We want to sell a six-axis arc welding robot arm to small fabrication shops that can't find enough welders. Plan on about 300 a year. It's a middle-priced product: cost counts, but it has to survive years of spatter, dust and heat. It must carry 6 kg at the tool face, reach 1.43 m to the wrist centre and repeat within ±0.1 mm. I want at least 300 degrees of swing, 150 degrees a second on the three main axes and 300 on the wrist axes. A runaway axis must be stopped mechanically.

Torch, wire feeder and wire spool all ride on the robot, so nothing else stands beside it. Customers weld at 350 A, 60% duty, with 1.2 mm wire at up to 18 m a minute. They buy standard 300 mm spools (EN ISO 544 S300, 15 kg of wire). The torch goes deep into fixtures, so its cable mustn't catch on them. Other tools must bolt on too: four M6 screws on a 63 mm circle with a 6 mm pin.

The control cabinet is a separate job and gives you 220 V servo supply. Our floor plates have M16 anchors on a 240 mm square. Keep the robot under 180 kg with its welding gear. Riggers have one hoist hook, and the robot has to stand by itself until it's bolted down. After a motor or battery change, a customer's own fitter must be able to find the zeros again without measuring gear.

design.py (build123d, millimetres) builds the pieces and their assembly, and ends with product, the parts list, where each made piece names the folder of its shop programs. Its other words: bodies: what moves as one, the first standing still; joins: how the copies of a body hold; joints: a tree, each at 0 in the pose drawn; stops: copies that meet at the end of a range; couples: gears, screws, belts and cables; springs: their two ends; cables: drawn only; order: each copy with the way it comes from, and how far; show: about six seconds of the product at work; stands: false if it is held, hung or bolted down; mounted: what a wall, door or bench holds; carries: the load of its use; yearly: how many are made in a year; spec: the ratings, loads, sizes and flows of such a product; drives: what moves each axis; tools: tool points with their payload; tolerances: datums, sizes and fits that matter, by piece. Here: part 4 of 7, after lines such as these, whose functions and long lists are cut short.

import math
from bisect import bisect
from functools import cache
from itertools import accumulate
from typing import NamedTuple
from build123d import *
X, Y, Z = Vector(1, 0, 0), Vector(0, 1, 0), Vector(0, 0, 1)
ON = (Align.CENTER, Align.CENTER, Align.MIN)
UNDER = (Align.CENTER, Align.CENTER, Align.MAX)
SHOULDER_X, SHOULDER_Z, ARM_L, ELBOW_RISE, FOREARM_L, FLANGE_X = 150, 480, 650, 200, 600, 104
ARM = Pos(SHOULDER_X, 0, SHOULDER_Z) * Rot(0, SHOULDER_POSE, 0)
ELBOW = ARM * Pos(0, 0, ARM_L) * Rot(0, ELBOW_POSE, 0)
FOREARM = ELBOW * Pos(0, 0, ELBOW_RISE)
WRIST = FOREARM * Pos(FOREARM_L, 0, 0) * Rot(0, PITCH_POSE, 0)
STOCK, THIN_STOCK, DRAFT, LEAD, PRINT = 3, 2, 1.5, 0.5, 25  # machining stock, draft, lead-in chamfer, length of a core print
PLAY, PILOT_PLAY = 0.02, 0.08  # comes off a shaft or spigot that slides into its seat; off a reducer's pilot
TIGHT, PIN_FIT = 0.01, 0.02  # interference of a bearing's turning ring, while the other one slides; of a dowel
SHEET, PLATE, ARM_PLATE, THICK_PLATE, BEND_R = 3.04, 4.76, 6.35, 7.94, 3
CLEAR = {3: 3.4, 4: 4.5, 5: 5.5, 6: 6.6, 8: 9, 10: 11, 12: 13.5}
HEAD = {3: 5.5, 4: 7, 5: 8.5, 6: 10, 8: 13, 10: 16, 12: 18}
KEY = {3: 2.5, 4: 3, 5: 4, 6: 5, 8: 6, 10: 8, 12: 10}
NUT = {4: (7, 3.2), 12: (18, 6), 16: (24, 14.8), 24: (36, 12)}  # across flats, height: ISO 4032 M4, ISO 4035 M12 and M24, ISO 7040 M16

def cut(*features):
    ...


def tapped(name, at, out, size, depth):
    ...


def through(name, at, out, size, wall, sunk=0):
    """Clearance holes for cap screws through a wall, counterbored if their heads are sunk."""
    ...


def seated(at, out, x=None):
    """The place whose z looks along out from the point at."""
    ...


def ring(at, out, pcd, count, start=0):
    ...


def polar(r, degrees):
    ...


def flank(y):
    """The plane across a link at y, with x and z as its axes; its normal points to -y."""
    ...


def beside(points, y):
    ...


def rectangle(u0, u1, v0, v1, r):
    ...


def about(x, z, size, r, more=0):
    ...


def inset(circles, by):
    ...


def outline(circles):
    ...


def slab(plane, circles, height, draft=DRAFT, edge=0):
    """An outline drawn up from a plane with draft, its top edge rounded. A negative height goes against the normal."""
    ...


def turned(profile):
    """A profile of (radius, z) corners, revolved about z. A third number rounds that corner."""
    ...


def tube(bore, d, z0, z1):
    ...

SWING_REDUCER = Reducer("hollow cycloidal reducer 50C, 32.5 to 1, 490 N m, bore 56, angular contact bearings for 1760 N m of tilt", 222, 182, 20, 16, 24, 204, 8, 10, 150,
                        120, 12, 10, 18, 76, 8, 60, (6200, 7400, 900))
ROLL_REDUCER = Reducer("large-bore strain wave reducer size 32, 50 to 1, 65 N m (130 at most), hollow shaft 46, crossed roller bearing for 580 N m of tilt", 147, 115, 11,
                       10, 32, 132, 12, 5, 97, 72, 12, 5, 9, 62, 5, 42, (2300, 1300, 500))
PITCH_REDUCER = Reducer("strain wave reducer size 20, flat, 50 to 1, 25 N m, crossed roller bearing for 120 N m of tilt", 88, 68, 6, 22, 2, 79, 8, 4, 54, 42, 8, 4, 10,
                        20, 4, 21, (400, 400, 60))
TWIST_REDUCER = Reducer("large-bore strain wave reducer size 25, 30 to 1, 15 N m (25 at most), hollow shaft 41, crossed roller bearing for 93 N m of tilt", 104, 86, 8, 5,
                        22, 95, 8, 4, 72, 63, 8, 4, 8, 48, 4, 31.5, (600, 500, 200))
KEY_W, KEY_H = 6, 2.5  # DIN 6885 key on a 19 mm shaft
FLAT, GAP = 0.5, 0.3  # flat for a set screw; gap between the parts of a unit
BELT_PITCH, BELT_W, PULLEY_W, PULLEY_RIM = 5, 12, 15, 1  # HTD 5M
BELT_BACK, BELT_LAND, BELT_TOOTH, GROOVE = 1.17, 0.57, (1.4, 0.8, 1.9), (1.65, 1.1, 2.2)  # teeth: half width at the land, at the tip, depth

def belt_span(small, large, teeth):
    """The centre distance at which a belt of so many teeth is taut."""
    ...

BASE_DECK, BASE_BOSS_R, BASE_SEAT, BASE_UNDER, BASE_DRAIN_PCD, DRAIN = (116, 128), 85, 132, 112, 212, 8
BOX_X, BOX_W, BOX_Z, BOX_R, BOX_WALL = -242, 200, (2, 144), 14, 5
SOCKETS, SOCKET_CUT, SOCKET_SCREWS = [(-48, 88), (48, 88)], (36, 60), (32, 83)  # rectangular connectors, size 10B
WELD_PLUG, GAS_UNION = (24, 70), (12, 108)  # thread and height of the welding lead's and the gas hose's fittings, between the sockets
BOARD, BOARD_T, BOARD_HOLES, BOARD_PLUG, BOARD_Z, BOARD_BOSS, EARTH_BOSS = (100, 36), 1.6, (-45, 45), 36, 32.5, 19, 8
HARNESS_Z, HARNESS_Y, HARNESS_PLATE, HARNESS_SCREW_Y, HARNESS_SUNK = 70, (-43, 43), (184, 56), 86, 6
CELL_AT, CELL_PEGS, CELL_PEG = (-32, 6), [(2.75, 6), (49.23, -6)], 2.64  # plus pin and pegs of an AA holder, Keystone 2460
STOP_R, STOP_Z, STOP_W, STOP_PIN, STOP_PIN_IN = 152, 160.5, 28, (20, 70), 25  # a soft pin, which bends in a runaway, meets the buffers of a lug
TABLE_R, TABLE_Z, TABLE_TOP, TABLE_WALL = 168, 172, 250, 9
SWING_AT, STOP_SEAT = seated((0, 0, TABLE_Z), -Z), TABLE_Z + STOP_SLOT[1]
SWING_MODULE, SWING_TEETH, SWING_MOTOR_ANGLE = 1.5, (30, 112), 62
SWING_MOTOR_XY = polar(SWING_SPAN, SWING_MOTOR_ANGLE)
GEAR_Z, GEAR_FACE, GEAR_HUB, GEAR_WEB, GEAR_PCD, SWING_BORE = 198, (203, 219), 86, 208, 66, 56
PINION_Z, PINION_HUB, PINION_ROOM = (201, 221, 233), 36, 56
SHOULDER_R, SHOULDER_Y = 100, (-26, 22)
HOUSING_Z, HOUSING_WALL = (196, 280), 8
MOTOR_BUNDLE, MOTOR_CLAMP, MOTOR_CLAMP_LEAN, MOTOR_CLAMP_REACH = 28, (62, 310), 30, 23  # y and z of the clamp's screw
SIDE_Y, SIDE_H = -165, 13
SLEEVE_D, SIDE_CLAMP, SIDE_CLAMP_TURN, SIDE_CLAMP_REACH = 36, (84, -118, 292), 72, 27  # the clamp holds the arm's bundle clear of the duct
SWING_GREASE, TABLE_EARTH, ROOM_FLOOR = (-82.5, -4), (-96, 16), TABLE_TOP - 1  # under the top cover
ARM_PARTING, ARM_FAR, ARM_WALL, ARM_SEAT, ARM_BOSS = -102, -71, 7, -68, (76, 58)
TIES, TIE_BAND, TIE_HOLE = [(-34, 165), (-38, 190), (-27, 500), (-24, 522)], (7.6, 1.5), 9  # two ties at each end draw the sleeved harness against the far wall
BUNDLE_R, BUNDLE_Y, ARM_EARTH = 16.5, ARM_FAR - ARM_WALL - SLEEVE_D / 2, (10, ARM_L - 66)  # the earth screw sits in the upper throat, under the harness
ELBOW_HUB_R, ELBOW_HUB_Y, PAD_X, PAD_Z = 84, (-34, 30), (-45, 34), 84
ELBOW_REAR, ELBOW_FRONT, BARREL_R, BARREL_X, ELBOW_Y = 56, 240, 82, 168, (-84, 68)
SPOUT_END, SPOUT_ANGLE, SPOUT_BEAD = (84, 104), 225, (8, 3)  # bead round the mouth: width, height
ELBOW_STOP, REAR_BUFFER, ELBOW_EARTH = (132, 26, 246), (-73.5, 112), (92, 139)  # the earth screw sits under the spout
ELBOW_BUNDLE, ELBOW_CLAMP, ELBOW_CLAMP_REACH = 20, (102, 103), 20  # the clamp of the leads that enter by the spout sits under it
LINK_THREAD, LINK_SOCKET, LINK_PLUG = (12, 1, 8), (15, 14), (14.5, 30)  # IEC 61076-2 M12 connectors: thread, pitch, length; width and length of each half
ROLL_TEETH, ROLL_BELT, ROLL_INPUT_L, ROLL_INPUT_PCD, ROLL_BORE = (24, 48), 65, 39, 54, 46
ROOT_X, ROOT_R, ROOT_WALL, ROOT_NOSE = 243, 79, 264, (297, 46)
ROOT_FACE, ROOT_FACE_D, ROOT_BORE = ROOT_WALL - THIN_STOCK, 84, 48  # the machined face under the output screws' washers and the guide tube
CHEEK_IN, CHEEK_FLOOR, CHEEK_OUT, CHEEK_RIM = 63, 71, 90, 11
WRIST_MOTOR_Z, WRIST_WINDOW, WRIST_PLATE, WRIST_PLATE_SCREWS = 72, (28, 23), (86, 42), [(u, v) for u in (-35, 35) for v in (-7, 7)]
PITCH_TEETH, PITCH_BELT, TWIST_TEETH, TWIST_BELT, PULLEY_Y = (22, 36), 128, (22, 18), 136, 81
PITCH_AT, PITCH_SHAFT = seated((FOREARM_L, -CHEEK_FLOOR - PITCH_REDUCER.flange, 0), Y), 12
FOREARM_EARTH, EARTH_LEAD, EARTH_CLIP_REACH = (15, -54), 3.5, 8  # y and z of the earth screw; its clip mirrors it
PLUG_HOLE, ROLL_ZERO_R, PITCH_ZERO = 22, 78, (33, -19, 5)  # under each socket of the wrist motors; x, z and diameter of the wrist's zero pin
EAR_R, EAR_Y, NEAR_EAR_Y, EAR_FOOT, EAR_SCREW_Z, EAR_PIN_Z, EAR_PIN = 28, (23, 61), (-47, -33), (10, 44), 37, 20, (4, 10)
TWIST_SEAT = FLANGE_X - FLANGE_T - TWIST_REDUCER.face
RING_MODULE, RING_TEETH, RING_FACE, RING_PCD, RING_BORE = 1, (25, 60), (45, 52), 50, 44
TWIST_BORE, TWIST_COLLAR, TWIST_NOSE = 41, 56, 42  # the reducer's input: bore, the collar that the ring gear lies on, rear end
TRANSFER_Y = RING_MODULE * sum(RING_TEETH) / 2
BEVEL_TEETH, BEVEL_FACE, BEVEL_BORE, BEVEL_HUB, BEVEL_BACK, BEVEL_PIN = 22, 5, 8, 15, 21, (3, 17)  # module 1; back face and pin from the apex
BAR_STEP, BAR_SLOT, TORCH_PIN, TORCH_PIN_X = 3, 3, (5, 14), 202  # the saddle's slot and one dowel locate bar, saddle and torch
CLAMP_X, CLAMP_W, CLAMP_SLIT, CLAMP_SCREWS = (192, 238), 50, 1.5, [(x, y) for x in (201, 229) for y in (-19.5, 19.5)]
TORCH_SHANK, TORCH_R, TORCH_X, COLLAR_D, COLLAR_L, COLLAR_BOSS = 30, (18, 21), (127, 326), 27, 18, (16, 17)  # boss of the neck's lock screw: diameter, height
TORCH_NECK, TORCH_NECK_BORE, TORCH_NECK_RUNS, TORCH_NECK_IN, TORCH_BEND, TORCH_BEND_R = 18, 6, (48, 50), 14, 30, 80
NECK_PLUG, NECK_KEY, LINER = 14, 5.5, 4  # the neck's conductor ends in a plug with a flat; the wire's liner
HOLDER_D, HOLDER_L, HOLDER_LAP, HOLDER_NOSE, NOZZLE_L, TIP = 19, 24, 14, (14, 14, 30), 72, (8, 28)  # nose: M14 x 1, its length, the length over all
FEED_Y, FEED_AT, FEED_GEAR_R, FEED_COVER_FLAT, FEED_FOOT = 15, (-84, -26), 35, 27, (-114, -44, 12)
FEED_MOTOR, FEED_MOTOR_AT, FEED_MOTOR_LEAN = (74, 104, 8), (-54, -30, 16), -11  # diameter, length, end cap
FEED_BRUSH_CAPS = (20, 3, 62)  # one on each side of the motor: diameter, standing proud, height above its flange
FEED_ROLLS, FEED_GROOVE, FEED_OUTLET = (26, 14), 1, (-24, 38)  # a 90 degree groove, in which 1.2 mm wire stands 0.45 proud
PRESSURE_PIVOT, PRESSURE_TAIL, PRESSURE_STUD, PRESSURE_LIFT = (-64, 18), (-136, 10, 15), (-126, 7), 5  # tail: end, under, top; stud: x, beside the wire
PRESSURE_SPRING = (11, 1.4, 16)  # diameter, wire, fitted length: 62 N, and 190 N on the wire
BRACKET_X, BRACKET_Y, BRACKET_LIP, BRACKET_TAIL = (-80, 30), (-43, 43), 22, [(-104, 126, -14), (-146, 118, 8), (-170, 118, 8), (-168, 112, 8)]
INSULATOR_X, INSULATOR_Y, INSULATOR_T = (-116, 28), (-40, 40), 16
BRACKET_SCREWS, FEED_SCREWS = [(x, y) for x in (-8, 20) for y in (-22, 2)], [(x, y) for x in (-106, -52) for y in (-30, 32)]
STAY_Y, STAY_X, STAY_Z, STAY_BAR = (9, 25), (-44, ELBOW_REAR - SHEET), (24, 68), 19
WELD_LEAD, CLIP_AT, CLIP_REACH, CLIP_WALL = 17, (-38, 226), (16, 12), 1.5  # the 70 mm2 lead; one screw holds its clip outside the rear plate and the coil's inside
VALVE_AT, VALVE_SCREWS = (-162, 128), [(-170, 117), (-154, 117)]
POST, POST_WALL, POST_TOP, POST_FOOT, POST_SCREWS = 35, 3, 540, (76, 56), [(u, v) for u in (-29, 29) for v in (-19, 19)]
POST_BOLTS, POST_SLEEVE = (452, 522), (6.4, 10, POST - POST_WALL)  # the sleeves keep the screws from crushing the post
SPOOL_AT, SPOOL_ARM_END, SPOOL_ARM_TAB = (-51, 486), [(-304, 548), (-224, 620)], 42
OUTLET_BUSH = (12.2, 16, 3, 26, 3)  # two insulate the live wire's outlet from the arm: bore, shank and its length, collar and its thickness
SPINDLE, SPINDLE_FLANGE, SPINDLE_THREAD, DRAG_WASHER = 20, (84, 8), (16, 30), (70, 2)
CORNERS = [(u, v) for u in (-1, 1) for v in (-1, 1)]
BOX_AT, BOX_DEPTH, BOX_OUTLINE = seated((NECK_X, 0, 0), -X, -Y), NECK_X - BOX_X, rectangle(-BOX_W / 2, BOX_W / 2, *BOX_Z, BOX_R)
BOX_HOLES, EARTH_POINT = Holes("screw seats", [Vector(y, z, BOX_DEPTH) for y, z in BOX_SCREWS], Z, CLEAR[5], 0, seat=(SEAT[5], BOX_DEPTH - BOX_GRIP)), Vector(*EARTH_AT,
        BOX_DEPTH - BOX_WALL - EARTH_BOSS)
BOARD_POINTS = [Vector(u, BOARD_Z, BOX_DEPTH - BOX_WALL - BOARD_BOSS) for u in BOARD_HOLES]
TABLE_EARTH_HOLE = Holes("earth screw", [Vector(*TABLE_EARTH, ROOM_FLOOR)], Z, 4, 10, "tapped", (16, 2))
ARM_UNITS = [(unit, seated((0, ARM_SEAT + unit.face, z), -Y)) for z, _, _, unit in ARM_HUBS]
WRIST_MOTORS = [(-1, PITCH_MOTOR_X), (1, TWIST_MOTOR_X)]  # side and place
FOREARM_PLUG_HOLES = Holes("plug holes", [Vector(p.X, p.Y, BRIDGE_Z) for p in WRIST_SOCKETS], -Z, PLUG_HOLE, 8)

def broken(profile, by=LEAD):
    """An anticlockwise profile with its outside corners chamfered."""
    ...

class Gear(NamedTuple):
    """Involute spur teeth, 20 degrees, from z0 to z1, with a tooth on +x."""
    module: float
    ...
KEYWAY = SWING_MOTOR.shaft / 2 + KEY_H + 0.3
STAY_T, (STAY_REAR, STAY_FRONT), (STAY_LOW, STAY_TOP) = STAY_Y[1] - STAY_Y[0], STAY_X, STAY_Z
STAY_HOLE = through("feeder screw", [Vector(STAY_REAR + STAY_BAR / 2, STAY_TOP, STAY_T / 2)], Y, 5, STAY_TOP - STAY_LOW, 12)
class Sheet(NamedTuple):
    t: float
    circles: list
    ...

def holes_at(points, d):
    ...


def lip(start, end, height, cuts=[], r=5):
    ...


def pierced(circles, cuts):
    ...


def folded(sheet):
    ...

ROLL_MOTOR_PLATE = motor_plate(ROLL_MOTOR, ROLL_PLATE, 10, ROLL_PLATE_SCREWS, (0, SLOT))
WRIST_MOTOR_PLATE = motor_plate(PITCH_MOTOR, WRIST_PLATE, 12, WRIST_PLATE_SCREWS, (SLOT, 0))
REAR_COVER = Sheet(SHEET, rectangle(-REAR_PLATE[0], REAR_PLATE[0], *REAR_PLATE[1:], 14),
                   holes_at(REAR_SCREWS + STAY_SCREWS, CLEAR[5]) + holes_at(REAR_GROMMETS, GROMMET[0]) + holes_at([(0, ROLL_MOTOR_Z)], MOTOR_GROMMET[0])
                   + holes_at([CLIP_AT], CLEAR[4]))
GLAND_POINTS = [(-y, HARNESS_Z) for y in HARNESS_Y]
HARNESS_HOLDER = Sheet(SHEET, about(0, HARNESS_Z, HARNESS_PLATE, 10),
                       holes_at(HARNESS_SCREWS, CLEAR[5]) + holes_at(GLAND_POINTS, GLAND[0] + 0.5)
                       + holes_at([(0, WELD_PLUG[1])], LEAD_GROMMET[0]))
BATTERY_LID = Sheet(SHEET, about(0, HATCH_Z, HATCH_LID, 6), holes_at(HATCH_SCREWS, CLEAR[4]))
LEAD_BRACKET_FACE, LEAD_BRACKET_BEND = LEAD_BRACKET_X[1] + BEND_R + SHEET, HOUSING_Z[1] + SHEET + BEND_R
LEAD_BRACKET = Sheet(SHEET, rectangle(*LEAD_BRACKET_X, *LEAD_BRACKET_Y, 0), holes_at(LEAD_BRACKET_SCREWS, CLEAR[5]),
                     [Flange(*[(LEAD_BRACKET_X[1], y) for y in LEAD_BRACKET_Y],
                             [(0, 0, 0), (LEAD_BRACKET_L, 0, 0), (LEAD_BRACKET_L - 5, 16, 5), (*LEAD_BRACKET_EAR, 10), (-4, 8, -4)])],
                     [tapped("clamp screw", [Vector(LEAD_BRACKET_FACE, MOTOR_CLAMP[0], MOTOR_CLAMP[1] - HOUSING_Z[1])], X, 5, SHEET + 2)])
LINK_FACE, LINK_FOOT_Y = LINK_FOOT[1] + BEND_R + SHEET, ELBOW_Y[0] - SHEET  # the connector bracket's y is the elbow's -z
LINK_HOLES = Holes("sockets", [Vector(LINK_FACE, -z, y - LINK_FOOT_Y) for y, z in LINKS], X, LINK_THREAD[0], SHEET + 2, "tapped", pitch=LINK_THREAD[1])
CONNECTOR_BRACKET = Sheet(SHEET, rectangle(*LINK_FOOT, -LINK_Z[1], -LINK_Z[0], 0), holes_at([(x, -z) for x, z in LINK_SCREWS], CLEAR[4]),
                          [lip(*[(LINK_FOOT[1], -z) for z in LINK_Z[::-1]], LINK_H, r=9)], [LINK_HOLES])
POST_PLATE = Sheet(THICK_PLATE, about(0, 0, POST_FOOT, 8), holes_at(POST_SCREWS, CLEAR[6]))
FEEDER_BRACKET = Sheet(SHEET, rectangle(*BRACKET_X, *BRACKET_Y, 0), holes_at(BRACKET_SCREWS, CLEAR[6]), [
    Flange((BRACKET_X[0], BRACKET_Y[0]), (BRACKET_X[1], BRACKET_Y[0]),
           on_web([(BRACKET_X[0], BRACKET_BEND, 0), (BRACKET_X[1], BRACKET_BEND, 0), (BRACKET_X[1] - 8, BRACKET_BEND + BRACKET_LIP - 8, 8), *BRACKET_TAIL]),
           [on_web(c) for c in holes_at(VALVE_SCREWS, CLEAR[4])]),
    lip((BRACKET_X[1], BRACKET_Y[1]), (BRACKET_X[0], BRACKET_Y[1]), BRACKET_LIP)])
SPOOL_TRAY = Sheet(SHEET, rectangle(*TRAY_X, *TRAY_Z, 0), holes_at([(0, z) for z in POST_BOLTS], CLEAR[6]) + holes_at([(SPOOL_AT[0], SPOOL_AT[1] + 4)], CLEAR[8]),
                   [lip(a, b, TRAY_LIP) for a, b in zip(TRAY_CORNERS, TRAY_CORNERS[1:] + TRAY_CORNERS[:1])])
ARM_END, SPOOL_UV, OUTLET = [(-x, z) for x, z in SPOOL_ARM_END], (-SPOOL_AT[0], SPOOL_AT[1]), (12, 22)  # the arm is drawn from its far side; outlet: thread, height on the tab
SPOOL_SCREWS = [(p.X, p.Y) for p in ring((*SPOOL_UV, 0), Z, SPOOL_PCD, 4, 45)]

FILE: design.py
SPOOL_ARM = Sheet(ARM_PLATE, [(-4, POST_BOLTS[0] - 4, 14), (84, 460, 26), (*ARM_END[0], 0), (*ARM_END[1], 0), (64, POST_TOP + 30, -30), (-4, POST_TOP - 14, 14)],
                  holes_at(SPOOL_SCREWS, CLEAR[6]),
                  [lip(*ARM_END, SPOOL_ARM_TAB, holes_at([(math.dist(*ARM_END) / 2, OUTLET[1])], OUTLET_BUSH[1] + 0.3))],
                  [tapped("post screws", [Vector(0, z, ARM_PLATE) for z in POST_BOLTS], Z, 6, ARM_PLATE + 2)])


def make_roll_motor_plate():
    return folded(ROLL_MOTOR_PLATE)


def make_wrist_motor_plate():
    return folded(WRIST_MOTOR_PLATE)


def make_elbow_rear_plate():
    return folded(REAR_COVER)


def make_harness_plate():
    return folded(HARNESS_HOLDER)


def make_lead_bracket():
    return folded(LEAD_BRACKET)


def make_connector_bracket():
    return folded(CONNECTOR_BRACKET)


def make_battery_lid():
    return folded(BATTERY_LID)


def make_post_foot():
    return folded(POST_PLATE)


def make_feeder_bracket():
    return folded(FEEDER_BRACKET)


def make_spool_tray():
    return folded(SPOOL_TRAY)


def make_spool_arm():
    return folded(SPOOL_ARM)


def make_battery_board():
    with BuildPart() as board:
        Box(*BOARD, BOARD_T, align=ON)
        with Locations(*[(u, 0) for u in BOARD_HOLES]):
            Hole(1.6)
        with Locations(CELL_AT), Locations(*CELL_PEGS):
            Hole(CELL_PEG / 2)
    return board.part


# ================================================================ Bought parts, drawn to their outside sizes
@cache
def cap_screw(size, length):
    with BuildPart() as screw:
        add(turned([(0, -length), (size / 2 - 0.4, -length), (size / 2, 0.4 - length), (size / 2, 0), (HEAD[size] / 2, 0), (HEAD[size] / 2, 0.9 * size),
                    (HEAD[size] / 2 - 0.1 * size, size), (0, size)]))
        with BuildSketch(Plane.XY.offset(size)):
            RegularPolygon(KEY[size] / 2, 6, major_radius=False)
        extrude(amount=-0.55 * size, mode=Mode.SUBTRACT)
    return screw.part


@cache
def set_screw(size, length):
    with BuildPart() as screw:
        Cylinder(size / 2, length, align=UNDER)
        with BuildSketch():
            RegularPolygon(size / 4, 6, major_radius=False)
        extrude(amount=-2, mode=Mode.SUBTRACT)
    return screw.part


@cache
def pin(d, length):
    return turned(broken([(0, 0), (d / 2, 0), (d / 2, length), (0, length)], 0.3))


@cache
def taper_plug(d, pitch, length):  # DIN 906; its taper of 1 in 16 is left out
    with BuildPart() as plug:
        Cylinder(d / 2, length, align=UNDER)
        chamfer(plug.edges().filter_by(GeomType.CIRCLE), 0.6 * pitch)
        with BuildSketch():
            RegularPolygon(d / 4, 6, major_radius=False)
        extrude(amount=-length / 2, mode=Mode.SUBTRACT)
    return plug.part


@cache
def washer(bore, d, t):
    return turned(tube(bore, d, 0, t))


def race(d, od, width, outer):
    """One ring of a rolling bearing; the rolling elements are drawn as a ridge on the inner one."""
    mid, h, c = (d + od) / 4, min(od - d, 2 * width) * 0.1, width / 2
    if outer:
        return turned([(mid + h, 0), (od / 2 - 0.3, 0), (od / 2, 0.3), (od / 2, width - 0.3), (od / 2 - 0.3, width), (mid + h, width), (mid + h, width - 0.4),
                       (mid + 0.1, width - 0.4), (mid + 0.1, c + h), (mid + h, c), (mid + 0.1, c - h), (mid + 0.1, 0.4), (mid + h, 0.4)])
    return turned([(d / 2 + 0.4, 0), (mid - h, 0), (mid - h, c - h), (mid + 0.05, c - h), (mid + h - 0.05, c), (mid + 0.05, c + h), (mid - h, c + h), (mid - h, width),
                   (d / 2 + 0.4, width), (d / 2, width - 0.4), (d / 2, 0.4)])


def lip_seal(d, od, width):
    r, h = d / 2, (od - d) / 2
    return turned([(r + a * h, b * width) for a, b in [(0.25, 0), (0.93, 0), (1, 0.1), (1, 1), (0.72, 1), (0.72, 0.28), (0.4, 0.28), (0.4, 0.92), (0.25, 0.92), (0, 0.7),
            (0.25, 0.28)]])


def rotor_profile(motor, gap=0):
    """Shaft, magnets, brake disc and encoder disc; with gap, the room that they turn in."""
    r, s, l = motor.shaft / 2 + gap, motor.size, motor.length
    steps = [(0.3 * s, 0.14, 0.6), (0.36 * s, 0.69, 0.72), (0.25 * s, 0.89, 0.9)]
    return [(0, motor.shaft_l), (r, motor.shaft_l), *(p for big, a, b in steps
            for p in ((r, gap - a * l), (big + gap, gap - a * l), (big + gap, -gap - b * l), (r, -gap - b * l))), (r, -0.94 * l - gap), (0, -0.94 * l - gap)]


@cache
def motor_case(motor):
    s, l, corner = motor.size, motor.length, motor.pcd / 2**1.5 - HEAD[motor.screw] / 2 - 0.6
    with BuildPart() as case:
        with BuildSketch():
            RectangleRounded(s, s, 0.07 * s)
        extrude(amount=-0.8 * l)
        for u, v in CORNERS:  # reliefs for the screws
            add(slab(Plane.XY.offset(-motor.flange), rectangle(*sorted((u * corner, u * s)), *sorted((v * corner, v * s)), HEAD[motor.screw] / 2), -l, 0),
                mode=Mode.SUBTRACT)
        add(turned([(0, -l), (0.43 * s, -l, 0.05 * s), (0.43 * s, -0.8 * l), (0, -0.8 * l)]))  # encoder cap
        Cylinder(motor.pilot / 2, 3, align=ON)
        for encoder in (0, 1):  # sockets for power and brake, and for the encoder
            with Locations(seated(motor.terminal(encoder), Y)):
                Cylinder(0.11 * s - 0.02 * s * encoder, motor.plug + 0.1 * s, align=UNDER)
        cut(through("", motor.holes(Location()), Z, motor.screw, motor.flange))
        add(turned(rotor_profile(motor, GAP)), mode=Mode.SUBTRACT)
    return case.part


@cache
def motor_rotor(motor):
    with BuildPart() as rotor:
        add(turned(rotor_profile(motor)))
        if motor.shaft > 14:
            with Locations((0, 0, motor.shaft_l - 2)):
                Box(motor.shaft / 2 + KEY_H, KEY_W, 0.7 * motor.shaft_l, align=(Align.MIN, Align.CENTER, Align.MAX))
        else:
            with Locations((motor.shaft / 2 - FLAT, 0, motor.shaft_l)):
                Box(2, motor.shaft, PULLEY_W, align=(Align.MIN, Align.CENTER, Align.MAX), mode=Mode.SUBTRACT)
    return rotor.part


def carrier_side(unit, gap):
    """The outside of a reducer's output carrier, with the ridge of its main bearing."""
    r, mid = (unit.output - PILOT_PLAY) / 2 + gap, (unit.face - 4 - unit.rear) / 2 + 3
    return [(r, 1 - unit.rear), (r, mid - 4), (r + 3, mid), (r, mid + 4), (r, unit.face - 4)]


def reducer_case(unit):
    r, top = (unit.body - PILOT_PLAY) / 2, unit.face - 4
    with BuildPart() as case:
        add(turned([(unit.output / 2 + GAP, -unit.rear), (r - 0.8, -unit.rear), (r, 0.8 - unit.rear), (r, 0), (unit.od / 2, 0), (unit.od / 2, unit.flange),
                    (r, unit.flange), (r, top - 0.8), (r - 0.8, top), *carrier_side(unit, GAP)[::-1]]))
        cut(through("", unit.holes(Location(), unit.flange), Z, unit.screw, unit.flange)._replace(depth=unit.flange))
    return case.part


def reducer_output(unit):
    inner, r = unit.sleeve / 2 + GAP, (unit.output - PILOT_PLAY) / 2
    with BuildPart() as carrier:
        add(turned([(inner, 1 - unit.rear), *carrier_side(unit, 0), (r, unit.face - LEAD), (r - LEAD, unit.face), (inner, unit.face), (inner, 12 + GAP),
                    (inner + 2, 12 + GAP), (inner + 2, 6 - GAP), (inner, 6 - GAP)]))
        if unit == TWIST_REDUCER:  # room for the input's collar
            add(turned(tube(inner, TWIST_COLLAR + 2 * GAP, -unit.rear, 8 - unit.rear)), mode=Mode.SUBTRACT)
        with Locations(*unit.out_holes(Location())):
            Hole(unit.out_screw / 2, unit.out_thread)
        with Locations((unit.pin_r, 0, unit.face)):
            Hole((unit.pin - PIN_FIT) / 2, unit.pin)
    return carrier.part


def dowel(unit):
    return Pos(unit.pin_r, 0, unit.face - unit.pin) * pin(unit.pin, 2 * unit.pin)


def sleeve_profile(unit, bore, start):
    """A reducer's input, with the cam that works it."""
    r = (unit.sleeve - PILOT_PLAY) / 2
    return [(bore / 2, start), (r, start), (r, 6), (r + 2 - GAP, 6), (r + 2 - GAP, 12), (r, 12), (r, unit.face - 2), (bore / 2, unit.face - 2)]


INPUT_THREADS = {SWING_REDUCER: (TABLE_Z - GEAR_Z, SWING_BORE, GEAR_PCD, 5, 10), ROLL_REDUCER: (-ROLL_INPUT_L, ROLL_BORE, ROLL_INPUT_PCD, 4, 7),
                 TWIST_REDUCER: (RING_FACE[1] - TWIST_SEAT, TWIST_BORE, RING_PCD, 3, 7)}  # face, bore, bolt circle, thread, depth


def hollow_input(unit):
    start, bore, pcd, size, depth = INPUT_THREADS[unit]
    with BuildPart() as sleeve:
        add(turned(sleeve_profile(unit, bore, start)))
        if unit == TWIST_REDUCER:  # a collar, and a nose that centres the ring gear
            add(turned(tube(bore, TWIST_COLLAR, start, start + depth + 2)))
            add(turned(tube(bore, RING_BORE - PLAY, TWIST_NOSE - TWIST_SEAT, start)))
        with Locations(*ring((0, 0, start), Z, pcd, 6)):
            Cylinder(size / 2, depth, align=ON, mode=Mode.SUBTRACT)
    return sleeve.part


def input_gear(unit, motor, motor_face):
    with BuildPart() as gear:
        add(turned(sleeve_profile(unit, 0, motor_face + 6)))
        with Locations((0, 0, motor_face)):
            Cylinder(motor.shaft / 2, motor.shaft_l + 1, align=ON, mode=Mode.SUBTRACT)
            Box(KEYWAY, KEY_W, motor.shaft_l, align=(Align.MIN, Align.CENTER, Align.MIN), mode=Mode.SUBTRACT)
    return gear.part


def pitch_input():
    end = CHEEK_FLOOR + PITCH_REDUCER.flange - PULLEY_Y - PULLEY_W
    with BuildPart() as shaft:
        add(turned([(0, end), (PITCH_SHAFT / 2, end), (PITCH_SHAFT / 2, end + PULLEY_W), *sleeve_profile(PITCH_REDUCER, 0, end + PULLEY_W)[1:]]))
        with Locations((PITCH_SHAFT / 2 - FLAT, 0, end)):
            Box(2, PITCH_SHAFT, PULLEY_W - 1, align=(Align.MIN, Align.CENTER, Align.MIN), mode=Mode.SUBTRACT)
    return shaft.part


def pitch_radius(teeth):
    return teeth * BELT_PITCH / math.tau


@cache
def pulley(teeth, bore, boss=0, set_screw_hole=True):
    """A flanged HTD 5M pulley from z = 0, with a groove on +x and a set screw in it."""
    top, (mouth, floor, depth) = pitch_radius(teeth) - BELT_LAND, GROOVE
    with BuildPart() as wheel:
        with BuildSketch(Plane.XY.offset(PULLEY_RIM)):
            Circle(top)
            with PolarLocations(top, teeth):
                Polygon((-depth, -floor), (0.2, -mouth), (0.2, mouth), (-depth, floor), align=None, mode=Mode.SUBTRACT)
        extrude(amount=PULLEY_W - 2 * PULLEY_RIM)
        with Locations((0, 0, 0), (0, 0, PULLEY_W - PULLEY_RIM)):
            Cylinder(top + 2.5, PULLEY_RIM, align=ON)
        if boss:
            Cylinder(bore / 2 + 1.2, boss, align=UNDER)
        Hole(bore / 2)
        if set_screw_hole:
            with Locations(seated((0, 0, PULLEY_W / 2), X)):
                Cylinder(2, top + 1, align=ON, mode=Mode.SUBTRACT)
    return wheel.part


def roll_pulley():
    with BuildPart() as wheel:
        add(pulley(ROLL_TEETH[1], ROLL_BORE, 0, False))
        add(turned(tube(ROLL_REDUCER.sleeve, ROLL_REDUCER.sleeve + 6, PULLEY_W, PULLEY_W + 2)))  # pilot
        cut(through("", ring((0, 0, 0), Z, ROLL_INPUT_PCD, 6), -Z, 4, PULLEY_W))
    return wheel.part


def belt_path(teeth, count):
    """Radii, span, the runs' slant and length: the small pulley is at the origin, the large one on +x."""
    r0, r1, span = *map(pitch_radius, teeth), belt_span(*teeth, count)
    slant = math.asin((r1 - r0) / span)
    return r0, r1, span, slant, span * math.cos(slant)


def timing_belt(teeth, count, shift):
    """An HTD 5M belt, its first tooth shift along from behind the small pulley."""
    r0, r1, span, slant, run = belt_path(teeth, count)
    wrap0, wrap1 = r0 * (math.pi / 2 - slant), r1 * (math.pi / 2 + slant)

    def point(s, h):  # s along the pitch line, anticlockwise from behind the small pulley; h outside it
        s = (s + count * BELT_PITCH / 2) % (count * BELT_PITCH) - count * BELT_PITCH / 2
        side, s = math.copysign(1, s), abs(s)
        if s > wrap0 + run:
            t = (wrap0 + run + wrap1 - s) / r1
            return span + (r1 + h) * math.cos(t), -side * (r1 + h) * math.sin(t)
        t, straight = min(s, wrap0) / r0, max(s - wrap0, 0)
        return -(r0 + h) * math.cos(t) + straight * math.cos(slant), -side * ((r0 + h) * math.sin(t) + straight * math.sin(slant))

    land, tip, depth = BELT_TOOTH
    inside = [point(shift + k * BELT_PITCH + u, h) for k in range(count) for u,
              h in ((-land, 0.15 - BELT_LAND), (-tip, -BELT_LAND - depth), (tip, -BELT_LAND - depth), (land, 0.15 - BELT_LAND))]
    with BuildPart() as belt:
        extrude(Face(outline([(0, 0, r0 + BELT_BACK), (span, 0, r1 + BELT_BACK)]).outer_wire(), [Wire.make_polygon(inside)]), BELT_W, dir=Z)
    return belt.part


def bevel_gear():
    """A mitre gear about z, with its apex at the origin and a tooth on +x."""
    r = BEVEL_TEETH / 2
    cone, spur = r * math.sqrt(2), Gear(1, round(BEVEL_TEETH * math.sqrt(2)), 0, 0, 0.08)
    toe = 1 - BEVEL_FACE / cone
    heel = lambda h, v=0: Vector(r + h / math.sqrt(2), v, r - h / math.sqrt(2))  # on the back cone, h above the pitch circle
    flank = [(radius - spur.teeth / 2, radius * math.radians(a)) for radius, a in spur.flank()[1:]]
    flank = [(-1.6, flank[0][1]), *flank]
    section = [heel(h, -v) for h, v in flank] + [heel(h, v) for h, v in flank[::-1]]
    tooth = Solid.make_loft([Wire.make_polygon([p * f for p in section]) for f in (1, toe)], ruled=True)
    root, back = heel(-1.25), heel(-2.6)
    with BuildPart() as gear:
        add(turned([(BEVEL_BORE / 2, back.Z * toe), (back.X * toe, back.Z * toe), (root.X * (toe - 0.01), root.Z * (toe - 0.01)), (root.X * 1.005, root.Z * 1.005),
                    (back.X, back.Z), (BEVEL_HUB / 2, back.Z), (BEVEL_HUB / 2, BEVEL_BACK), (BEVEL_BORE / 2, BEVEL_BACK)]))
        with PolarLocations(0, BEVEL_TEETH):
            add(tooth)
        with Locations(seated((0, 0, BEVEL_PIN[1]), X)):
            Cylinder(BEVEL_PIN[0] / 2, 2 * BEVEL_HUB, mode=Mode.SUBTRACT)
    return gear.part


def buffer(d, height, stud, length):
    return turned([(0, -length), (stud / 2, -length), (stud / 2, 0), (d / 2, 0), (d / 2, height, 2), (0, height)])


def grease_plug():  # DIN 908, M10 x 1
    with BuildPart() as plug:
        add(turned([(0, -8), (5, -8), (5, 0), (7, 0), (7, 3), (0, 3)]))
        with BuildSketch(Plane.XY.offset(3)):
            RegularPolygon(2.5, 6, major_radius=False)
        extrude(amount=-5, mode=Mode.SUBTRACT)
    return plug.part


def grommet(hole, bore, lips, t):
    return turned([(bore / 2, -t), (lips / 2, -t, 2), (lips / 2, 0), (hole / 2, 0), (hole / 2, SHEET), (lips / 2, SHEET), (lips / 2, SHEET + t, 2),
                   (bore / 2, SHEET + t)])


def push_in(hole, bore, flange, t, length):
    """A plug or grommet that is pushed into a hole up to its flange, which lies on z = 0."""
    return turned([(bore / 2, -length), (hole / 2 - 0.5, -length), (hole / 2, 1 - length), (hole / 2, 0), (flange / 2, 0), (flange / 2, t, t / 2), (bore / 2, t)])


def link_socket():
    (thread, _, length), (spanner, height) = LINK_THREAD, LINK_SOCKET
    with BuildPart() as socket:
        add(turned([(0, -length), (thread / 2, -length), (thread / 2, 0), (spanner / 2 - 0.5, 0), (spanner / 2 - 0.5, height), (thread / 2, height),
                    (thread / 2, height - length - 1), (0, height - length - 1)]))
        add(hexagon(thread, spanner, 4))
    return socket.part


def link_plug():
    (thread, _, length), (d, height) = LINK_THREAD, LINK_PLUG
    return turned([(0, -length), (thread / 2, -length), (thread / 2, 0), (d / 2, 0), (d / 2, height / 3), (d / 2 - 1, height / 3 + 1), (d / 2 - 3, height, 1), (0, height)])


SOCKET_H, SOCKET_FLANGE, HOOD_H, HOOD_GLAND = 28, 5, 52, (14, 20)


def panel_socket():
    with BuildPart() as socket:
        add(slab(Plane.XY, about(0, 0, (43, 93), 5), SOCKET_FLANGE, 0))
        add(slab(Plane.XY, about(0, 0, (43, 73), 5), SOCKET_H, 0))
        add(slab(Plane.XY, about(0, 0, (34, 56), 5), -12, 0))  # contact insert
        add(slab(Plane.XY.offset(SOCKET_H), about(0, 0, (34, 62), 4), -14, 0), mode=Mode.SUBTRACT)
        for side in (-1, 1):  # locking levers
            add(slab(Plane.YZ.offset(side * 21.5), [(0, 8, 7), (0, SOCKET_H + 12, 9)], side * 2, 0) - slab(Plane.XY.offset(14), about(0, 0, (43.6, 80), 2), 40, 0))
            add(slab(Plane.XZ.offset(-6), [(side * 22 + u, SOCKET_H + v, 0) for u, v in [(0, 6.1), (-side * 1.2, 6.1), (0, 10)][::-side]], 12, 0))
        cut(through("", [Vector(a * SOCKET_SCREWS[0] / 2, b * SOCKET_SCREWS[1] / 2, SOCKET_FLANGE) for a, b in CORNERS], Z, 4, SOCKET_FLANGE))
    return socket.part


def plug_hood():
    with BuildPart() as hood:
        add(slab(Plane.XY, about(0, 0, (40, 70), 8), HOOD_H, 3, 6))
        add(slab(Plane.XY, about(0, 0, (43, 73), 8), 6, 0))  # rim that the levers hook over
        add(slab(Plane.XY, about(0, 0, (34, 62), 4), -13, 0))
        with BuildSketch(Plane.XY.offset(HOOD_H)):
            RegularPolygon(HOOD_GLAND[0] + 2, 6)
        extrude(amount=6)
        add(turned([(0, HOOD_H), (HOOD_GLAND[0] - 1, HOOD_H), (HOOD_GLAND[0] - 1, HOOD_H + HOOD_GLAND[1], 4), (0, HOOD_H + HOOD_GLAND[1])]))
    return hood.part


def neck_plug(play=0):
    """The neck's conductor ends in a plug, whose flat sets the way that the neck bends. It stands on z = 0, the flat toward +y."""
    r = NECK_PLUG / 2 + play
    with BuildPart() as plug:
        Cylinder(r, TORCH_NECK_IN, align=ON)
        with Locations((0, NECK_KEY + play)):
            Box(2 * r, r, TORCH_NECK_IN, align=(Align.CENTER, Align.MIN, Align.MIN), mode=Mode.SUBTRACT)
    return plug.part


def torch_body():
    (rear, front), (start, end), shank = TORCH_R, TORCH_X, TORCH_SHANK / 2
    with BuildPart() as torch:
        add(turned([(3, start), (rear - 4, start), (rear, start + 10), (rear, CLAMP_X[0] - 12), (rear - 2, CLAMP_X[0] - GAP), (shank, CLAMP_X[0] - GAP),
                    (shank, CLAMP_X[1] + GAP), (front - 1, CLAMP_X[1] + GAP), (front - 1, CLAMP_X[1] + 22), (front + 1, CLAMP_X[1] + 24),
                    (front + 1, end - 20, 10), (COLLAR_D / 2, end), (3, end)]))
        add(slab(Plane.YZ.offset(-14), [(-16, end - 60, 8), (-25, end - 22, 15)], 28, 0, 6))  # housing of the sensor's switch
        add(neck_plug(PLAY).moved(Pos(0, 0, end - TORCH_NECK_IN)), mode=Mode.SUBTRACT)  # the neck's socket, with its own O-ring
        with Locations(seated((0, shank, TORCH_PIN_X), Y)):
            Cylinder((TORCH_PIN[0] + PLAY) / 2, 4, align=UNDER, mode=Mode.SUBTRACT)
    return torch.part


NECK_LOCK = seated((-COLLAR_BOSS[1], 0, COLLAR_L / 2), -X)
NECK_KNEE = Pos(TORCH_NECK_RUNS[0], 0, -TORCH_BEND_R) * Rot(0, TORCH_BEND, 0) * Pos(0, 0, TORCH_BEND_R)  # where the bend ends


def neck_collar():
    with BuildPart() as collar:
        add(turned([(0, 0), (COLLAR_D / 2, 0), (COLLAR_D / 2, COLLAR_L - 4), (TORCH_NECK / 2 + 2, COLLAR_L), (0, COLLAR_L)]))
        with Locations(NECK_LOCK):
            Cylinder(COLLAR_BOSS[0] / 2, COLLAR_BOSS[1], align=UNDER)
            Cylinder(3, COLLAR_BOSS[1], align=UNDER, mode=Mode.SUBTRACT)
        Hole((TORCH_NECK + 5 * PLAY) / 2)
    return collar.part


def swan_neck():
    """Only its plug is live: the conductor runs insulated inside a dead outer tube."""
    with BuildPart() as neck:
        with BuildLine() as path:
            rear = Line((TORCH_NECK_IN + 0.2, 0, 0), (TORCH_NECK_RUNS[0], 0, 0))
            TangentArc(rear @ 1, NECK_KNEE.position, tangent=X)
            Line(NECK_KNEE.position, (NECK_KNEE * Pos(TORCH_NECK_RUNS[1] - HOLDER_LAP, 0)).position)
        with BuildSketch(Plane.YZ.offset(TORCH_NECK_IN + 0.2)):
            Circle(TORCH_NECK / 2)
            Circle(TORCH_NECK_BORE / 2, mode=Mode.SUBTRACT)
        sweep(path=path.wire())
        add(neck_plug().moved(seated((0, 0, 0), X)))
        with Locations(seated((0, 0, 0), X)):
            Cylinder(NECK_KEY, TORCH_NECK_IN + 1, align=ON)
            Cylinder(TORCH_NECK_BORE / 2, TORCH_NECK_IN + 1, align=ON, mode=Mode.SUBTRACT)
        with Locations((TORCH_NECK_IN + COLLAR_L / 2, FLAT - TORCH_NECK / 2, 0)):  # flat for the lock screw
            Box(8, 2, TORCH_NECK, align=(Align.CENTER, Align.MAX, Align.CENTER), mode=Mode.SUBTRACT)
    return neck.part


HOLDER_END = HOLDER_L + HOLDER_NOSE[2]


def tip_holder():
    """The end of the neck's dead tube, the nozzle's thread, and the live nose with the gas holes."""
    thread, length, _ = HOLDER_NOSE
    with BuildPart() as holder:
        add(turned([(2.5, 0), (HOLDER_D / 2, 0), (HOLDER_D / 2, HOLDER_L), (thread / 2, HOLDER_L), (thread / 2, HOLDER_L + length), (5, HOLDER_L + length), (5, HOLDER_END),
                    (3, HOLDER_END), (3, HOLDER_END - 8), (2.5, HOLDER_END - 8)]))
        with Locations(*[seated((0, 0, HOLDER_END - 12), out) for out in (X, Y)]):
            Hole(1)
    return holder.part


def gas_nozzle():
    return turned([(HOLDER_NOSE[0] / 2, 0), (HOLDER_D / 2, 0), (HOLDER_D / 2, NOZZLE_L - 12), (8.5, NOZZLE_L), (7, NOZZLE_L), (8, NOZZLE_L - 12),
                   (8, HOLDER_NOSE[1]), (HOLDER_NOSE[0] / 2, HOLDER_NOSE[1])])


def contact_tip():
    return turned([(0.7, -6), (3, -6), (3, 0), (TIP[0] / 2, 0), (TIP[0] / 2, TIP[1]), (2, TIP[1] + 8), (0.7, TIP[1] + 8)])


# The feeder's parts stand in the forearm's frame at rest.
FEED_FLOOR = PAD_Z + SHEET + INSULATOR_T - ELBOW_RISE
FEED_MOTOR_PLACE = Pos(FEED_MOTOR_AT) * Rot(0, FEED_MOTOR_LEAN, 0)
FEED_PLATE, FEED_GEAR_Y, FEED_GUIDES = (FEED_Y - 12.5, FEED_Y - 7), -58, ((-150, -112), (-58, FEED_OUTLET[0]))
FEED_ROLL_AT = [seated((FEED_AT[0], FEED_Y, z), Y) for z in (-FEED_ROLLS[0], FEED_ROLLS[1])]
PRESSURE_AT, PRESSURE_ROLL_W, INLET_TOP = seated(beside([PRESSURE_PIVOT], FEED_Y)[0], Y), 8, PRESSURE_TAIL[1] - 2
FEED_KNOB, FEED_NIPPLE = Vector(PRESSURE_STUD[0], FEED_Y + PRESSURE_STUD[1], PRESSURE_TAIL[2]), [(1.5, -10), (5, -10), (5, 0)]  # M10 x 1
KNOB_STUD = 20  # below the spring's seat
FEED_MOTOR_SCREWS, FEED_COVER_SCREWS = [polar(42, a) for a in (-20, 160)], [polar(FEED_GEAR_R + 3.5, a) for a in (150, 250, 350)]
FEED_MOTOR_FLANGE, FEED_COVER_AT = [(u, v, 5) for u, v in FEED_MOTOR_SCREWS], seated(beside([FEED_AT], FEED_GEAR_Y)[0], -Y)
FEED_CAP_AT, FEED_CAP_HOLES = FEED_MOTOR_PLACE * Pos(0, 0, FEED_MOTOR[1]), through("", ring((0, 0, FEED_MOTOR[2]), Z, 56, 2, 30), Z, 4, FEED_MOTOR[2], 4)
FEED_PORTS = [seated((FEED_GUIDES[0][0], FEED_Y, 0), -X), seated((FEED_OUTLET[0], FEED_Y, 0), X)]
FEED_TAPS = [(4, 7, [FEED_MOTOR_PLACE * Pos(p) for p in FEED_MOTOR_SCREWS] + [FEED_COVER_AT * Pos(p) for p in FEED_COVER_SCREWS]), (10, 11, FEED_PORTS),
             (6, 17, [Pos(FEED_KNOB.X, FEED_KNOB.Y, INLET_TOP)]),
             (6, FEED_FOOT[2], [seated((x, y, FEED_FLOOR), -Z) for x, y in FEED_SCREWS]), (5, 10, [Pos(STAY_HOLE.at[0].X, sum(STAY_Y) / 2, STAY_LOW)])]  # thread, depth, places


def feeder_frame():
    (x0, x1, t), (inlet, outlet) = FEED_FOOT, FEED_GUIDES
    with BuildPart() as frame:
        add(slab(Plane.XY.offset(FEED_FLOOR), rectangle(x0, x1, -38, 40, 5), t, 0))
        add(slab(Plane.XY.offset(FEED_FLOOR), rectangle(x0 + 16, x1 - 16, -22, FEED_PLATE[1], 5), 50, 0))
        add(slab(flank(FEED_PLATE[1]), [(*FEED_AT, FEED_GEAR_R)], FEED_PLATE[1] - FEED_GEAR_Y, 0))  # worm wheel's housing
        add(turned([(0, -84), (14, -84, 4), (18, -22), (FEED_MOTOR[0] / 2, -7), (FEED_MOTOR[0] / 2, 0), (0, 0)]).moved(FEED_MOTOR_PLACE))  # worm's housing
        add(slab(flank(FEED_PLATE[1]), [(inlet[0] + 10, -4, 10), (FEED_AT[0], -30, 26), (outlet[1] - 8, -8, 8), (outlet[1] - 8, 2, 8), (inlet[0] + 10, -2, 10)],
                 FEED_PLATE[1] - FEED_PLATE[0], 0))
        for (a, b), top, width in ((inlet, INLET_TOP, 22), (outlet, STAY_LOW, 18)):  # wire guides
            add(slab(flank(FEED_PLATE[1]), rectangle(a, b, -12, top, 3), -width, 0))
        add(slab(flank(FEED_Y - PRESSURE_ROLL_W / 2), [(*PRESSURE_PIVOT, 4), (outlet[0] + 4, PRESSURE_PIVOT[1], 4)], -PRESSURE_ROLL_W, 0))  # tongue for the pressure arm
        with Locations(seated((0, FEED_Y, 0), X)):
            Hole(1.5)
        with Locations(FEED_ROLL_AT[0]):
            Cylinder(5.05, 36, mode=Mode.SUBTRACT)
        with Locations(PRESSURE_AT):
            Cylinder(2.03, PRESSURE_ROLL_W, mode=Mode.SUBTRACT)
        with Locations(*FEED_TAPS[0][2]):  # lugs for the motor and the cover
            Cylinder(6, 7, align=UNDER)
        for d, depth, places in FEED_TAPS:
            with Locations(*places):
                Cylinder(d / 2, depth, align=UNDER, mode=Mode.SUBTRACT)
    return frame.part


def feeder_motor():
    with BuildPart() as motor:
        Cylinder(FEED_MOTOR[0] / 2, FEED_MOTOR[1], align=ON)
        add(slab(Plane.XY, FEED_MOTOR_FLANGE, 4, 0))
        with Locations(seated((0, 0, FEED_BRUSH_CAPS[2]), X)):
            Cylinder(FEED_BRUSH_CAPS[0] / 2, FEED_MOTOR[0] + 2 * FEED_BRUSH_CAPS[1])
        with Locations(*FEED_MOTOR_SCREWS):
            Hole(CLEAR[4] / 2)
        with Locations(*[(p.X, p.Y, FEED_MOTOR[1]) for p in FEED_CAP_HOLES.at]):
            Hole(2, 10)
    return motor.part


def feeder_motor_cap():
    with BuildPart() as cap:
        add(turned([(0, 0), (FEED_MOTOR[0] / 2, 0), (FEED_MOTOR[0] / 2, FEED_MOTOR[2], 2), (0, FEED_MOTOR[2])]))
        cut(FEED_CAP_HOLES)
    return cap.part


def feeder_gear_cover():
    with BuildPart() as cover:
        add(turned([(0, 0), (FEED_GEAR_R, 0), (FEED_GEAR_R, 4), (FEED_GEAR_R - 10, 8), (0, 8)]))
        with Locations((0, FEED_COVER_FLAT)):  # clears the motor's flange
            Box(2 * FEED_GEAR_R, 10, 8, align=(Align.CENTER, Align.MIN, Align.MIN), mode=Mode.SUBTRACT)
        with Locations(*FEED_COVER_SCREWS):
            Cylinder(5, 4, align=ON)
            Hole(CLEAR[4] / 2)
    return cover.part

def feed_roll():
    r = FEED_ROLLS[0]
    return turned([(0, -17), (5, -17), (5, -6), (r, -6), (r, -FEED_GROOVE), (r - FEED_GROOVE, 0), (r, FEED_GROOVE), (r, 6), (0, 6)])


def pressure_roll():
    return turned(tube(8.06, 2 * FEED_ROLLS[1], -PRESSURE_ROLL_W / 2, PRESSURE_ROLL_W / 2))


def pressure_arm():
    """A fork round the pressure roll and the frame's tongue; the spring stands on its tail."""
    (end, under, top), roll, inside = PRESSURE_TAIL, (FEED_AT[0], FEED_ROLLS[1]), PRESSURE_ROLL_W / 2 + GAP
    root = roll[0] - FEED_ROLLS[1] - 2
    with BuildPart() as arm:
        for side in (-1, 1):
            add(slab(flank(FEED_Y + side * inside), [(*PRESSURE_PIVOT, 5), (*roll, 8), (root - 4, (under + top) / 2, (top - under) / 2)], -side * 2.2, 0))
        add(slab(Plane.XY.offset(under), rectangle(end, root, FEED_Y - inside - 2, FEED_KNOB.Y + 7, 2), top - under, 0))
        for place, d in ((PRESSURE_AT, 4), (FEED_ROLL_AT[1], 8)):
            with Locations(place):
                Cylinder(d / 2, 2 * inside + 1)
        with Locations(FEED_KNOB):
            Cylinder(3.8, top - under, align=UNDER, mode=Mode.SUBTRACT)
    return arm.part


def feeder_knob():
    """A cup over the spring, on z = 0 where the spring stands."""
    d, _, length = PRESSURE_SPRING
    return turned([(0, -KNOB_STUD), (3, -KNOB_STUD), (3, length), (d / 2 + 0.5, length), (d / 2 + 0.5, PRESSURE_LIFT), (12, PRESSURE_LIFT), (12, length + 5, 4), (0, length + 5)])


def coil_spring(d, wire, length):
    return turned(tube(d - 2 * wire, d, 0, length))


FEED_LUG = 42  # from the outlet's root


def feeder_outlet():
    length = FEED_OUTLET[1] - FEED_OUTLET[0]
    with BuildPart() as socket:
        add(turned([*FEED_NIPPLE, (11, 0), (11, 30), (8, 32), (8, length - 14), (10, length - 13), (10, length), (1.5, length)]))
        with Locations((-12, 0, FEED_LUG)):
            Box(12, 20, 20)  # lug for the welding lead
    return socket.part


def wire_guide():
    return turned([*FEED_NIPPLE, (7, 0), (7, 8), (5, 9), (5, 24), (2.5, 24)])


OUTLET_THREAD = round(ARM_PLATE + 2 * OUTLET_BUSH[4] + NUT[OUTLET[0]][1] + 2)


def wire_outlet():  # its mouth is flared for wire that comes off the spool askew
    return turned([(5, -OUTLET_THREAD), (OUTLET[0] / 2, -OUTLET_THREAD), (OUTLET[0] / 2, 0), (9, 0), (9, 6), (6, 7), (6, 20), (2, 20), (2, 8 - OUTLET_THREAD, 6)])


def outlet_bush():
    bore, shank, length, collar, t = OUTLET_BUSH
    return turned([(bore / 2, -length), (shank / 2, -length), (shank / 2, 0), (collar / 2, 0), (collar / 2, t), (bore / 2, t)])


@cache
def hexagon(bore, spanner, height):
    with BuildPart() as nut:
        with BuildSketch():
            RegularPolygon(spanner / 2, 6, major_radius=False)
            Circle(bore / 2, mode=Mode.SUBTRACT)
        extrude(amount=height)
    return nut.part


def nut(size):
    return hexagon(size, *NUT[size])


def drag_nut():  # with its nylon insert
    size = SPINDLE_THREAD[0]
    return nut(size) + turned([(size / 2, NUT[size][1]), (11.3, NUT[size][1]), (11.3, 19.6, 1.7), (size / 2, 19.6)])


GLAND_THREAD, GLAND_NUT = 9, 5


def gland(thread, bundle, spanner, height, _):
    r = spanner / 2 - 0.5
    with BuildPart() as body:
        add(turned([(bundle / 2, -GLAND_THREAD), (thread / 2, -GLAND_THREAD), (thread / 2, 0), (r, 0), (r, height, 5), (bundle / 2, height)]))
        with Locations((0, 0, 0), (0, 0, height - 20)):
            add(hexagon(bundle, spanner, 7))
    return body.part


FITTING_L = BOX_WALL + 15  # of the threads that pass the box's wall


WELD_BARREL = 30


def weld_plug():  # EN 60974-12, size 50 to 70: a pin 13 across in an insulating body; the lead is crimped into its barrel outside the box
    r, end = WELD_PLUG[0] / 2, -FITTING_L - WELD_BARREL
    return turned([(0, end), (10, end), (10, -FITTING_L), (r, -FITTING_L), (r, 0), (17, 0), (17, 10, 2), (10, 10), (10, 14), (6.5, 14), (6.5, 36, 1), (0, 36)])


def gas_union():
    r = GAS_UNION[0] / 2
    with BuildPart() as union:
        add(turned([(2, -FITTING_L), (r, -FITTING_L), (r, 14), (4.5, 15), (4.5, 28, 1), (2, 28)]))
        add(hexagon(2 * r, 17, 6))
    return union.part


def harness_tie():
    """Round the bundle, through two holes of the wall, with its head outside. The bundle lies along z."""
    (width, t), back = TIE_BAND, ARM_FAR - BUNDLE_Y
    inside = [(0, 0, SLEEVE_D / 2), (SLEEVE_D / 2 - 0.1, back - 0.1, 0.1), (0.1 - SLEEVE_D / 2, back - 0.1, 0.1)]
    with BuildPart() as tie:
        extrude(pierced(inset(inside, -t), [inside]), width / 2, both=True)
        with Locations((0, back + 2.5)):
            Box(8, 5, width + 2 * t)
            with Locations((0, t)):  # the slot that takes the tail
                Box(8, t, width, mode=Mode.SUBTRACT)
    return tie.part


VALVE_SIZE, VALVE_COIL = (40, 26, 34), (12, 28)
VALVE_PLACE = Pos(VALVE_AT[0], BRACKET_Y[0] - BEND_R + VALVE_SIZE[1] / 2, VALVE_AT[1])


def valve_body():
    with BuildPart() as valve:
        add(slab(flank(VALVE_SIZE[1] / 2), about(0, 0, VALVE_SIZE[::2], 6), VALVE_SIZE[1], 0))
        with Locations(seated((0, 0, 0), X)):
            Cylinder(5, VALVE_SIZE[0] + 30)  # hose tails
            Hole(2.5)
        with Locations(*[seated((x - VALVE_AT[0], -VALVE_SIZE[1] / 2, z - VALVE_AT[1]), -Y) for x, z in VALVE_SCREWS]):
            Hole(2, 8)
    return valve.part


def valve_coil():
    return turned([(0, 0), (VALVE_COIL[0], 0), (VALVE_COIL[0], VALVE_COIL[1], 3), (0, VALVE_COIL[1])])


def p_clip(d, reach, width, screw=4, wall=CLIP_WALL):
    r = d / 2 + wall
    with BuildPart() as clip:
        add(slab(Plane.XY, rectangle(-reach, width / 2, -width / 2, width / 2, 2), 2 * CLIP_WALL, 0))
        Hole(CLEAR[screw] / 2)
        with Locations(seated((-reach, 0, r + 0.1), Y)):
            Cylinder(r, width)
            Hole(d / 2)
    return clip.part


def star_knob():
    with BuildPart() as knob:
        add(turned([(0, -16), (4, -16), (4, 0), (12, 0), (11, 10), (25, 13), (25, 24, 4), (0, 24)]))
        with PolarLocations(30, 5):
            Cylinder(10, 30, align=ON, mode=Mode.SUBTRACT)
    return knob.part


# ================================================================ Where the pieces sit
UP, NEAR_COVER_AT, FAR_COVER_AT = Location(), FOREARM * flank(-CHEEK_OUT).location, FOREARM * seated((0, CHEEK_OUT, 0), Y)
LID_AT, SIDE_AT, ELBOW_LID_AT = Pos(0, 0, HOUSING_Z[1]), flank(SIDE_Y).location, ELBOW * flank(ELBOW_Y[0]).location
SOCKETS_AT, BOARD_PLACE = [BOX_AT * Pos(u, v, BOX_DEPTH) for u, v in SOCKETS], BOX_AT * Pos(0, BOARD_Z, BOARD_POINTS[0].Z - BOARD_T) * Rot(0, 0, 180)
WELD_PLUG_AT, GAS_UNION_AT = [BOX_AT * Pos(0, z, BOX_DEPTH) for _, z in (WELD_PLUG, GAS_UNION)]
HARNESS_AT, INSIDE_BOX = BOX_AT * Pos(0, 0, HARNESS_SUNK), seated((0, 0, -BOX_WALL), -Z)
GLANDS_AT = [HARNESS_AT * seated((*p, 0), -Z, Y) for p in GLAND_POINTS]
MOTOR_CLAMP_AT = seated((LEAD_BRACKET_FACE, *MOTOR_CLAMP), X, Vector(0, *polar(1, -MOTOR_CLAMP_LEAN)))
ELBOW_CLAMP_AT, LINK_AT = ELBOW_LID_AT * Pos(ELBOW_CLAMP) * Rot(0, 0, SPOUT_ANGLE + 90), ELBOW * seated((0, LINK_FOOT_Y, 0), Y)
LINKS_AT = [LINK_AT * seated(p, X) for p in LINK_HOLES.at]
BAY_GROMMETS_AT = [FOREARM * seated(p - Z * abs(p.Y) * math.tan(math.radians(1)), -Z) for p in FOREARM_PLUG_HOLES.at]  # the bridge's underside has draft
ZERO_PLUG_AT = FOREARM * seated(beside([(FOREARM_L + PITCH_ZERO[0], PITCH_ZERO[1])], CHEEK_FLOOR)[0], Y)
TABLE_EARTH_AT, ELBOW_EARTH_AT = Pos(*TABLE_EARTH, ROOM_FLOOR - TABLE_EARTH_HOLE.seat[1]), ELBOW_LID_AT * Pos(ELBOW_EARTH)
FOREARM_EARTH_AT, EARTH_CLIP_AT = [FOREARM * seated((ROOT_WALL, v * FOREARM_EARTH[0], FOREARM_EARTH[1]), X, -Z) for v in (1, -1)]
STOP_AT, CABLE_TUBE_AT, EARTH_PLACE = Pos(STOP_R, 0, STOP_SEAT + STOP_PIN_IN - STOP_PIN[1]), Pos(0, 0, BASE_UNDER), BOX_AT * seated(EARTH_POINT, -Z)
CENTRE_GEAR_AT = Pos(0, 0, GEAR_Z) * Rot(0, 0, SWING_MOTOR_ANGLE)
PINION_AT = Pos(*SWING_MOTOR_XY, PINION_Z[0]) * Rot(0, 0, SWING_MOTOR_ANGLE + 180 / SWING_TEETH[0])
SHOULDER_MOTOR_FACE, ELBOW_MOTOR_FACE = SHOULDER_Y[0] - SHOULDER_Y[1], ELBOW_HUB_Y[0] - ELBOW_HUB_Y[1]  # behind their reducers' flanges
REAR_PLATE_AT, STAY_AT = ELBOW * seated((ELBOW_REAR - SHEET, 0, 0), X), FOREARM * flank(STAY_Y[1]).location
BRACKET_AT, INSULATOR_AT = ELBOW * Pos(0, 0, PAD_Z), ELBOW * Pos(0, 0, PAD_Z + SHEET)
CLIP_PLACE = ELBOW * seated((ELBOW_REAR - SHEET, *CLIP_AT), -X, Z)
COIL_CLIP_AT = ELBOW * seated((ELBOW_REAR, *CLIP_AT), X, Vector(0, CLIP_AT[0], CLIP_AT[1] - ELBOW_RISE))
SHOULDER_OUT, ELBOW_OUT = [ARM * place for _, place in ARM_UNITS]
GUIDE_AT, EAR_AT = FOREARM * seated((ROOT_FACE, 0, 0), X), WRIST * flank(NEAR_EAR_Y[1]).location
WRIST_PLATES_AT = [FOREARM * seated((x, side * CHEEK_FLOOR, WRIST_MOTOR_Z), Y * side) for side, x in WRIST_MOTORS]
FLANGE, PIVOT, TRANSFER_AT = WRIST * seated((0, 0, 0), X), WRIST * seated((0, 0, 0), Y), WRIST * seated((0, TRANSFER_Y, 0), X)
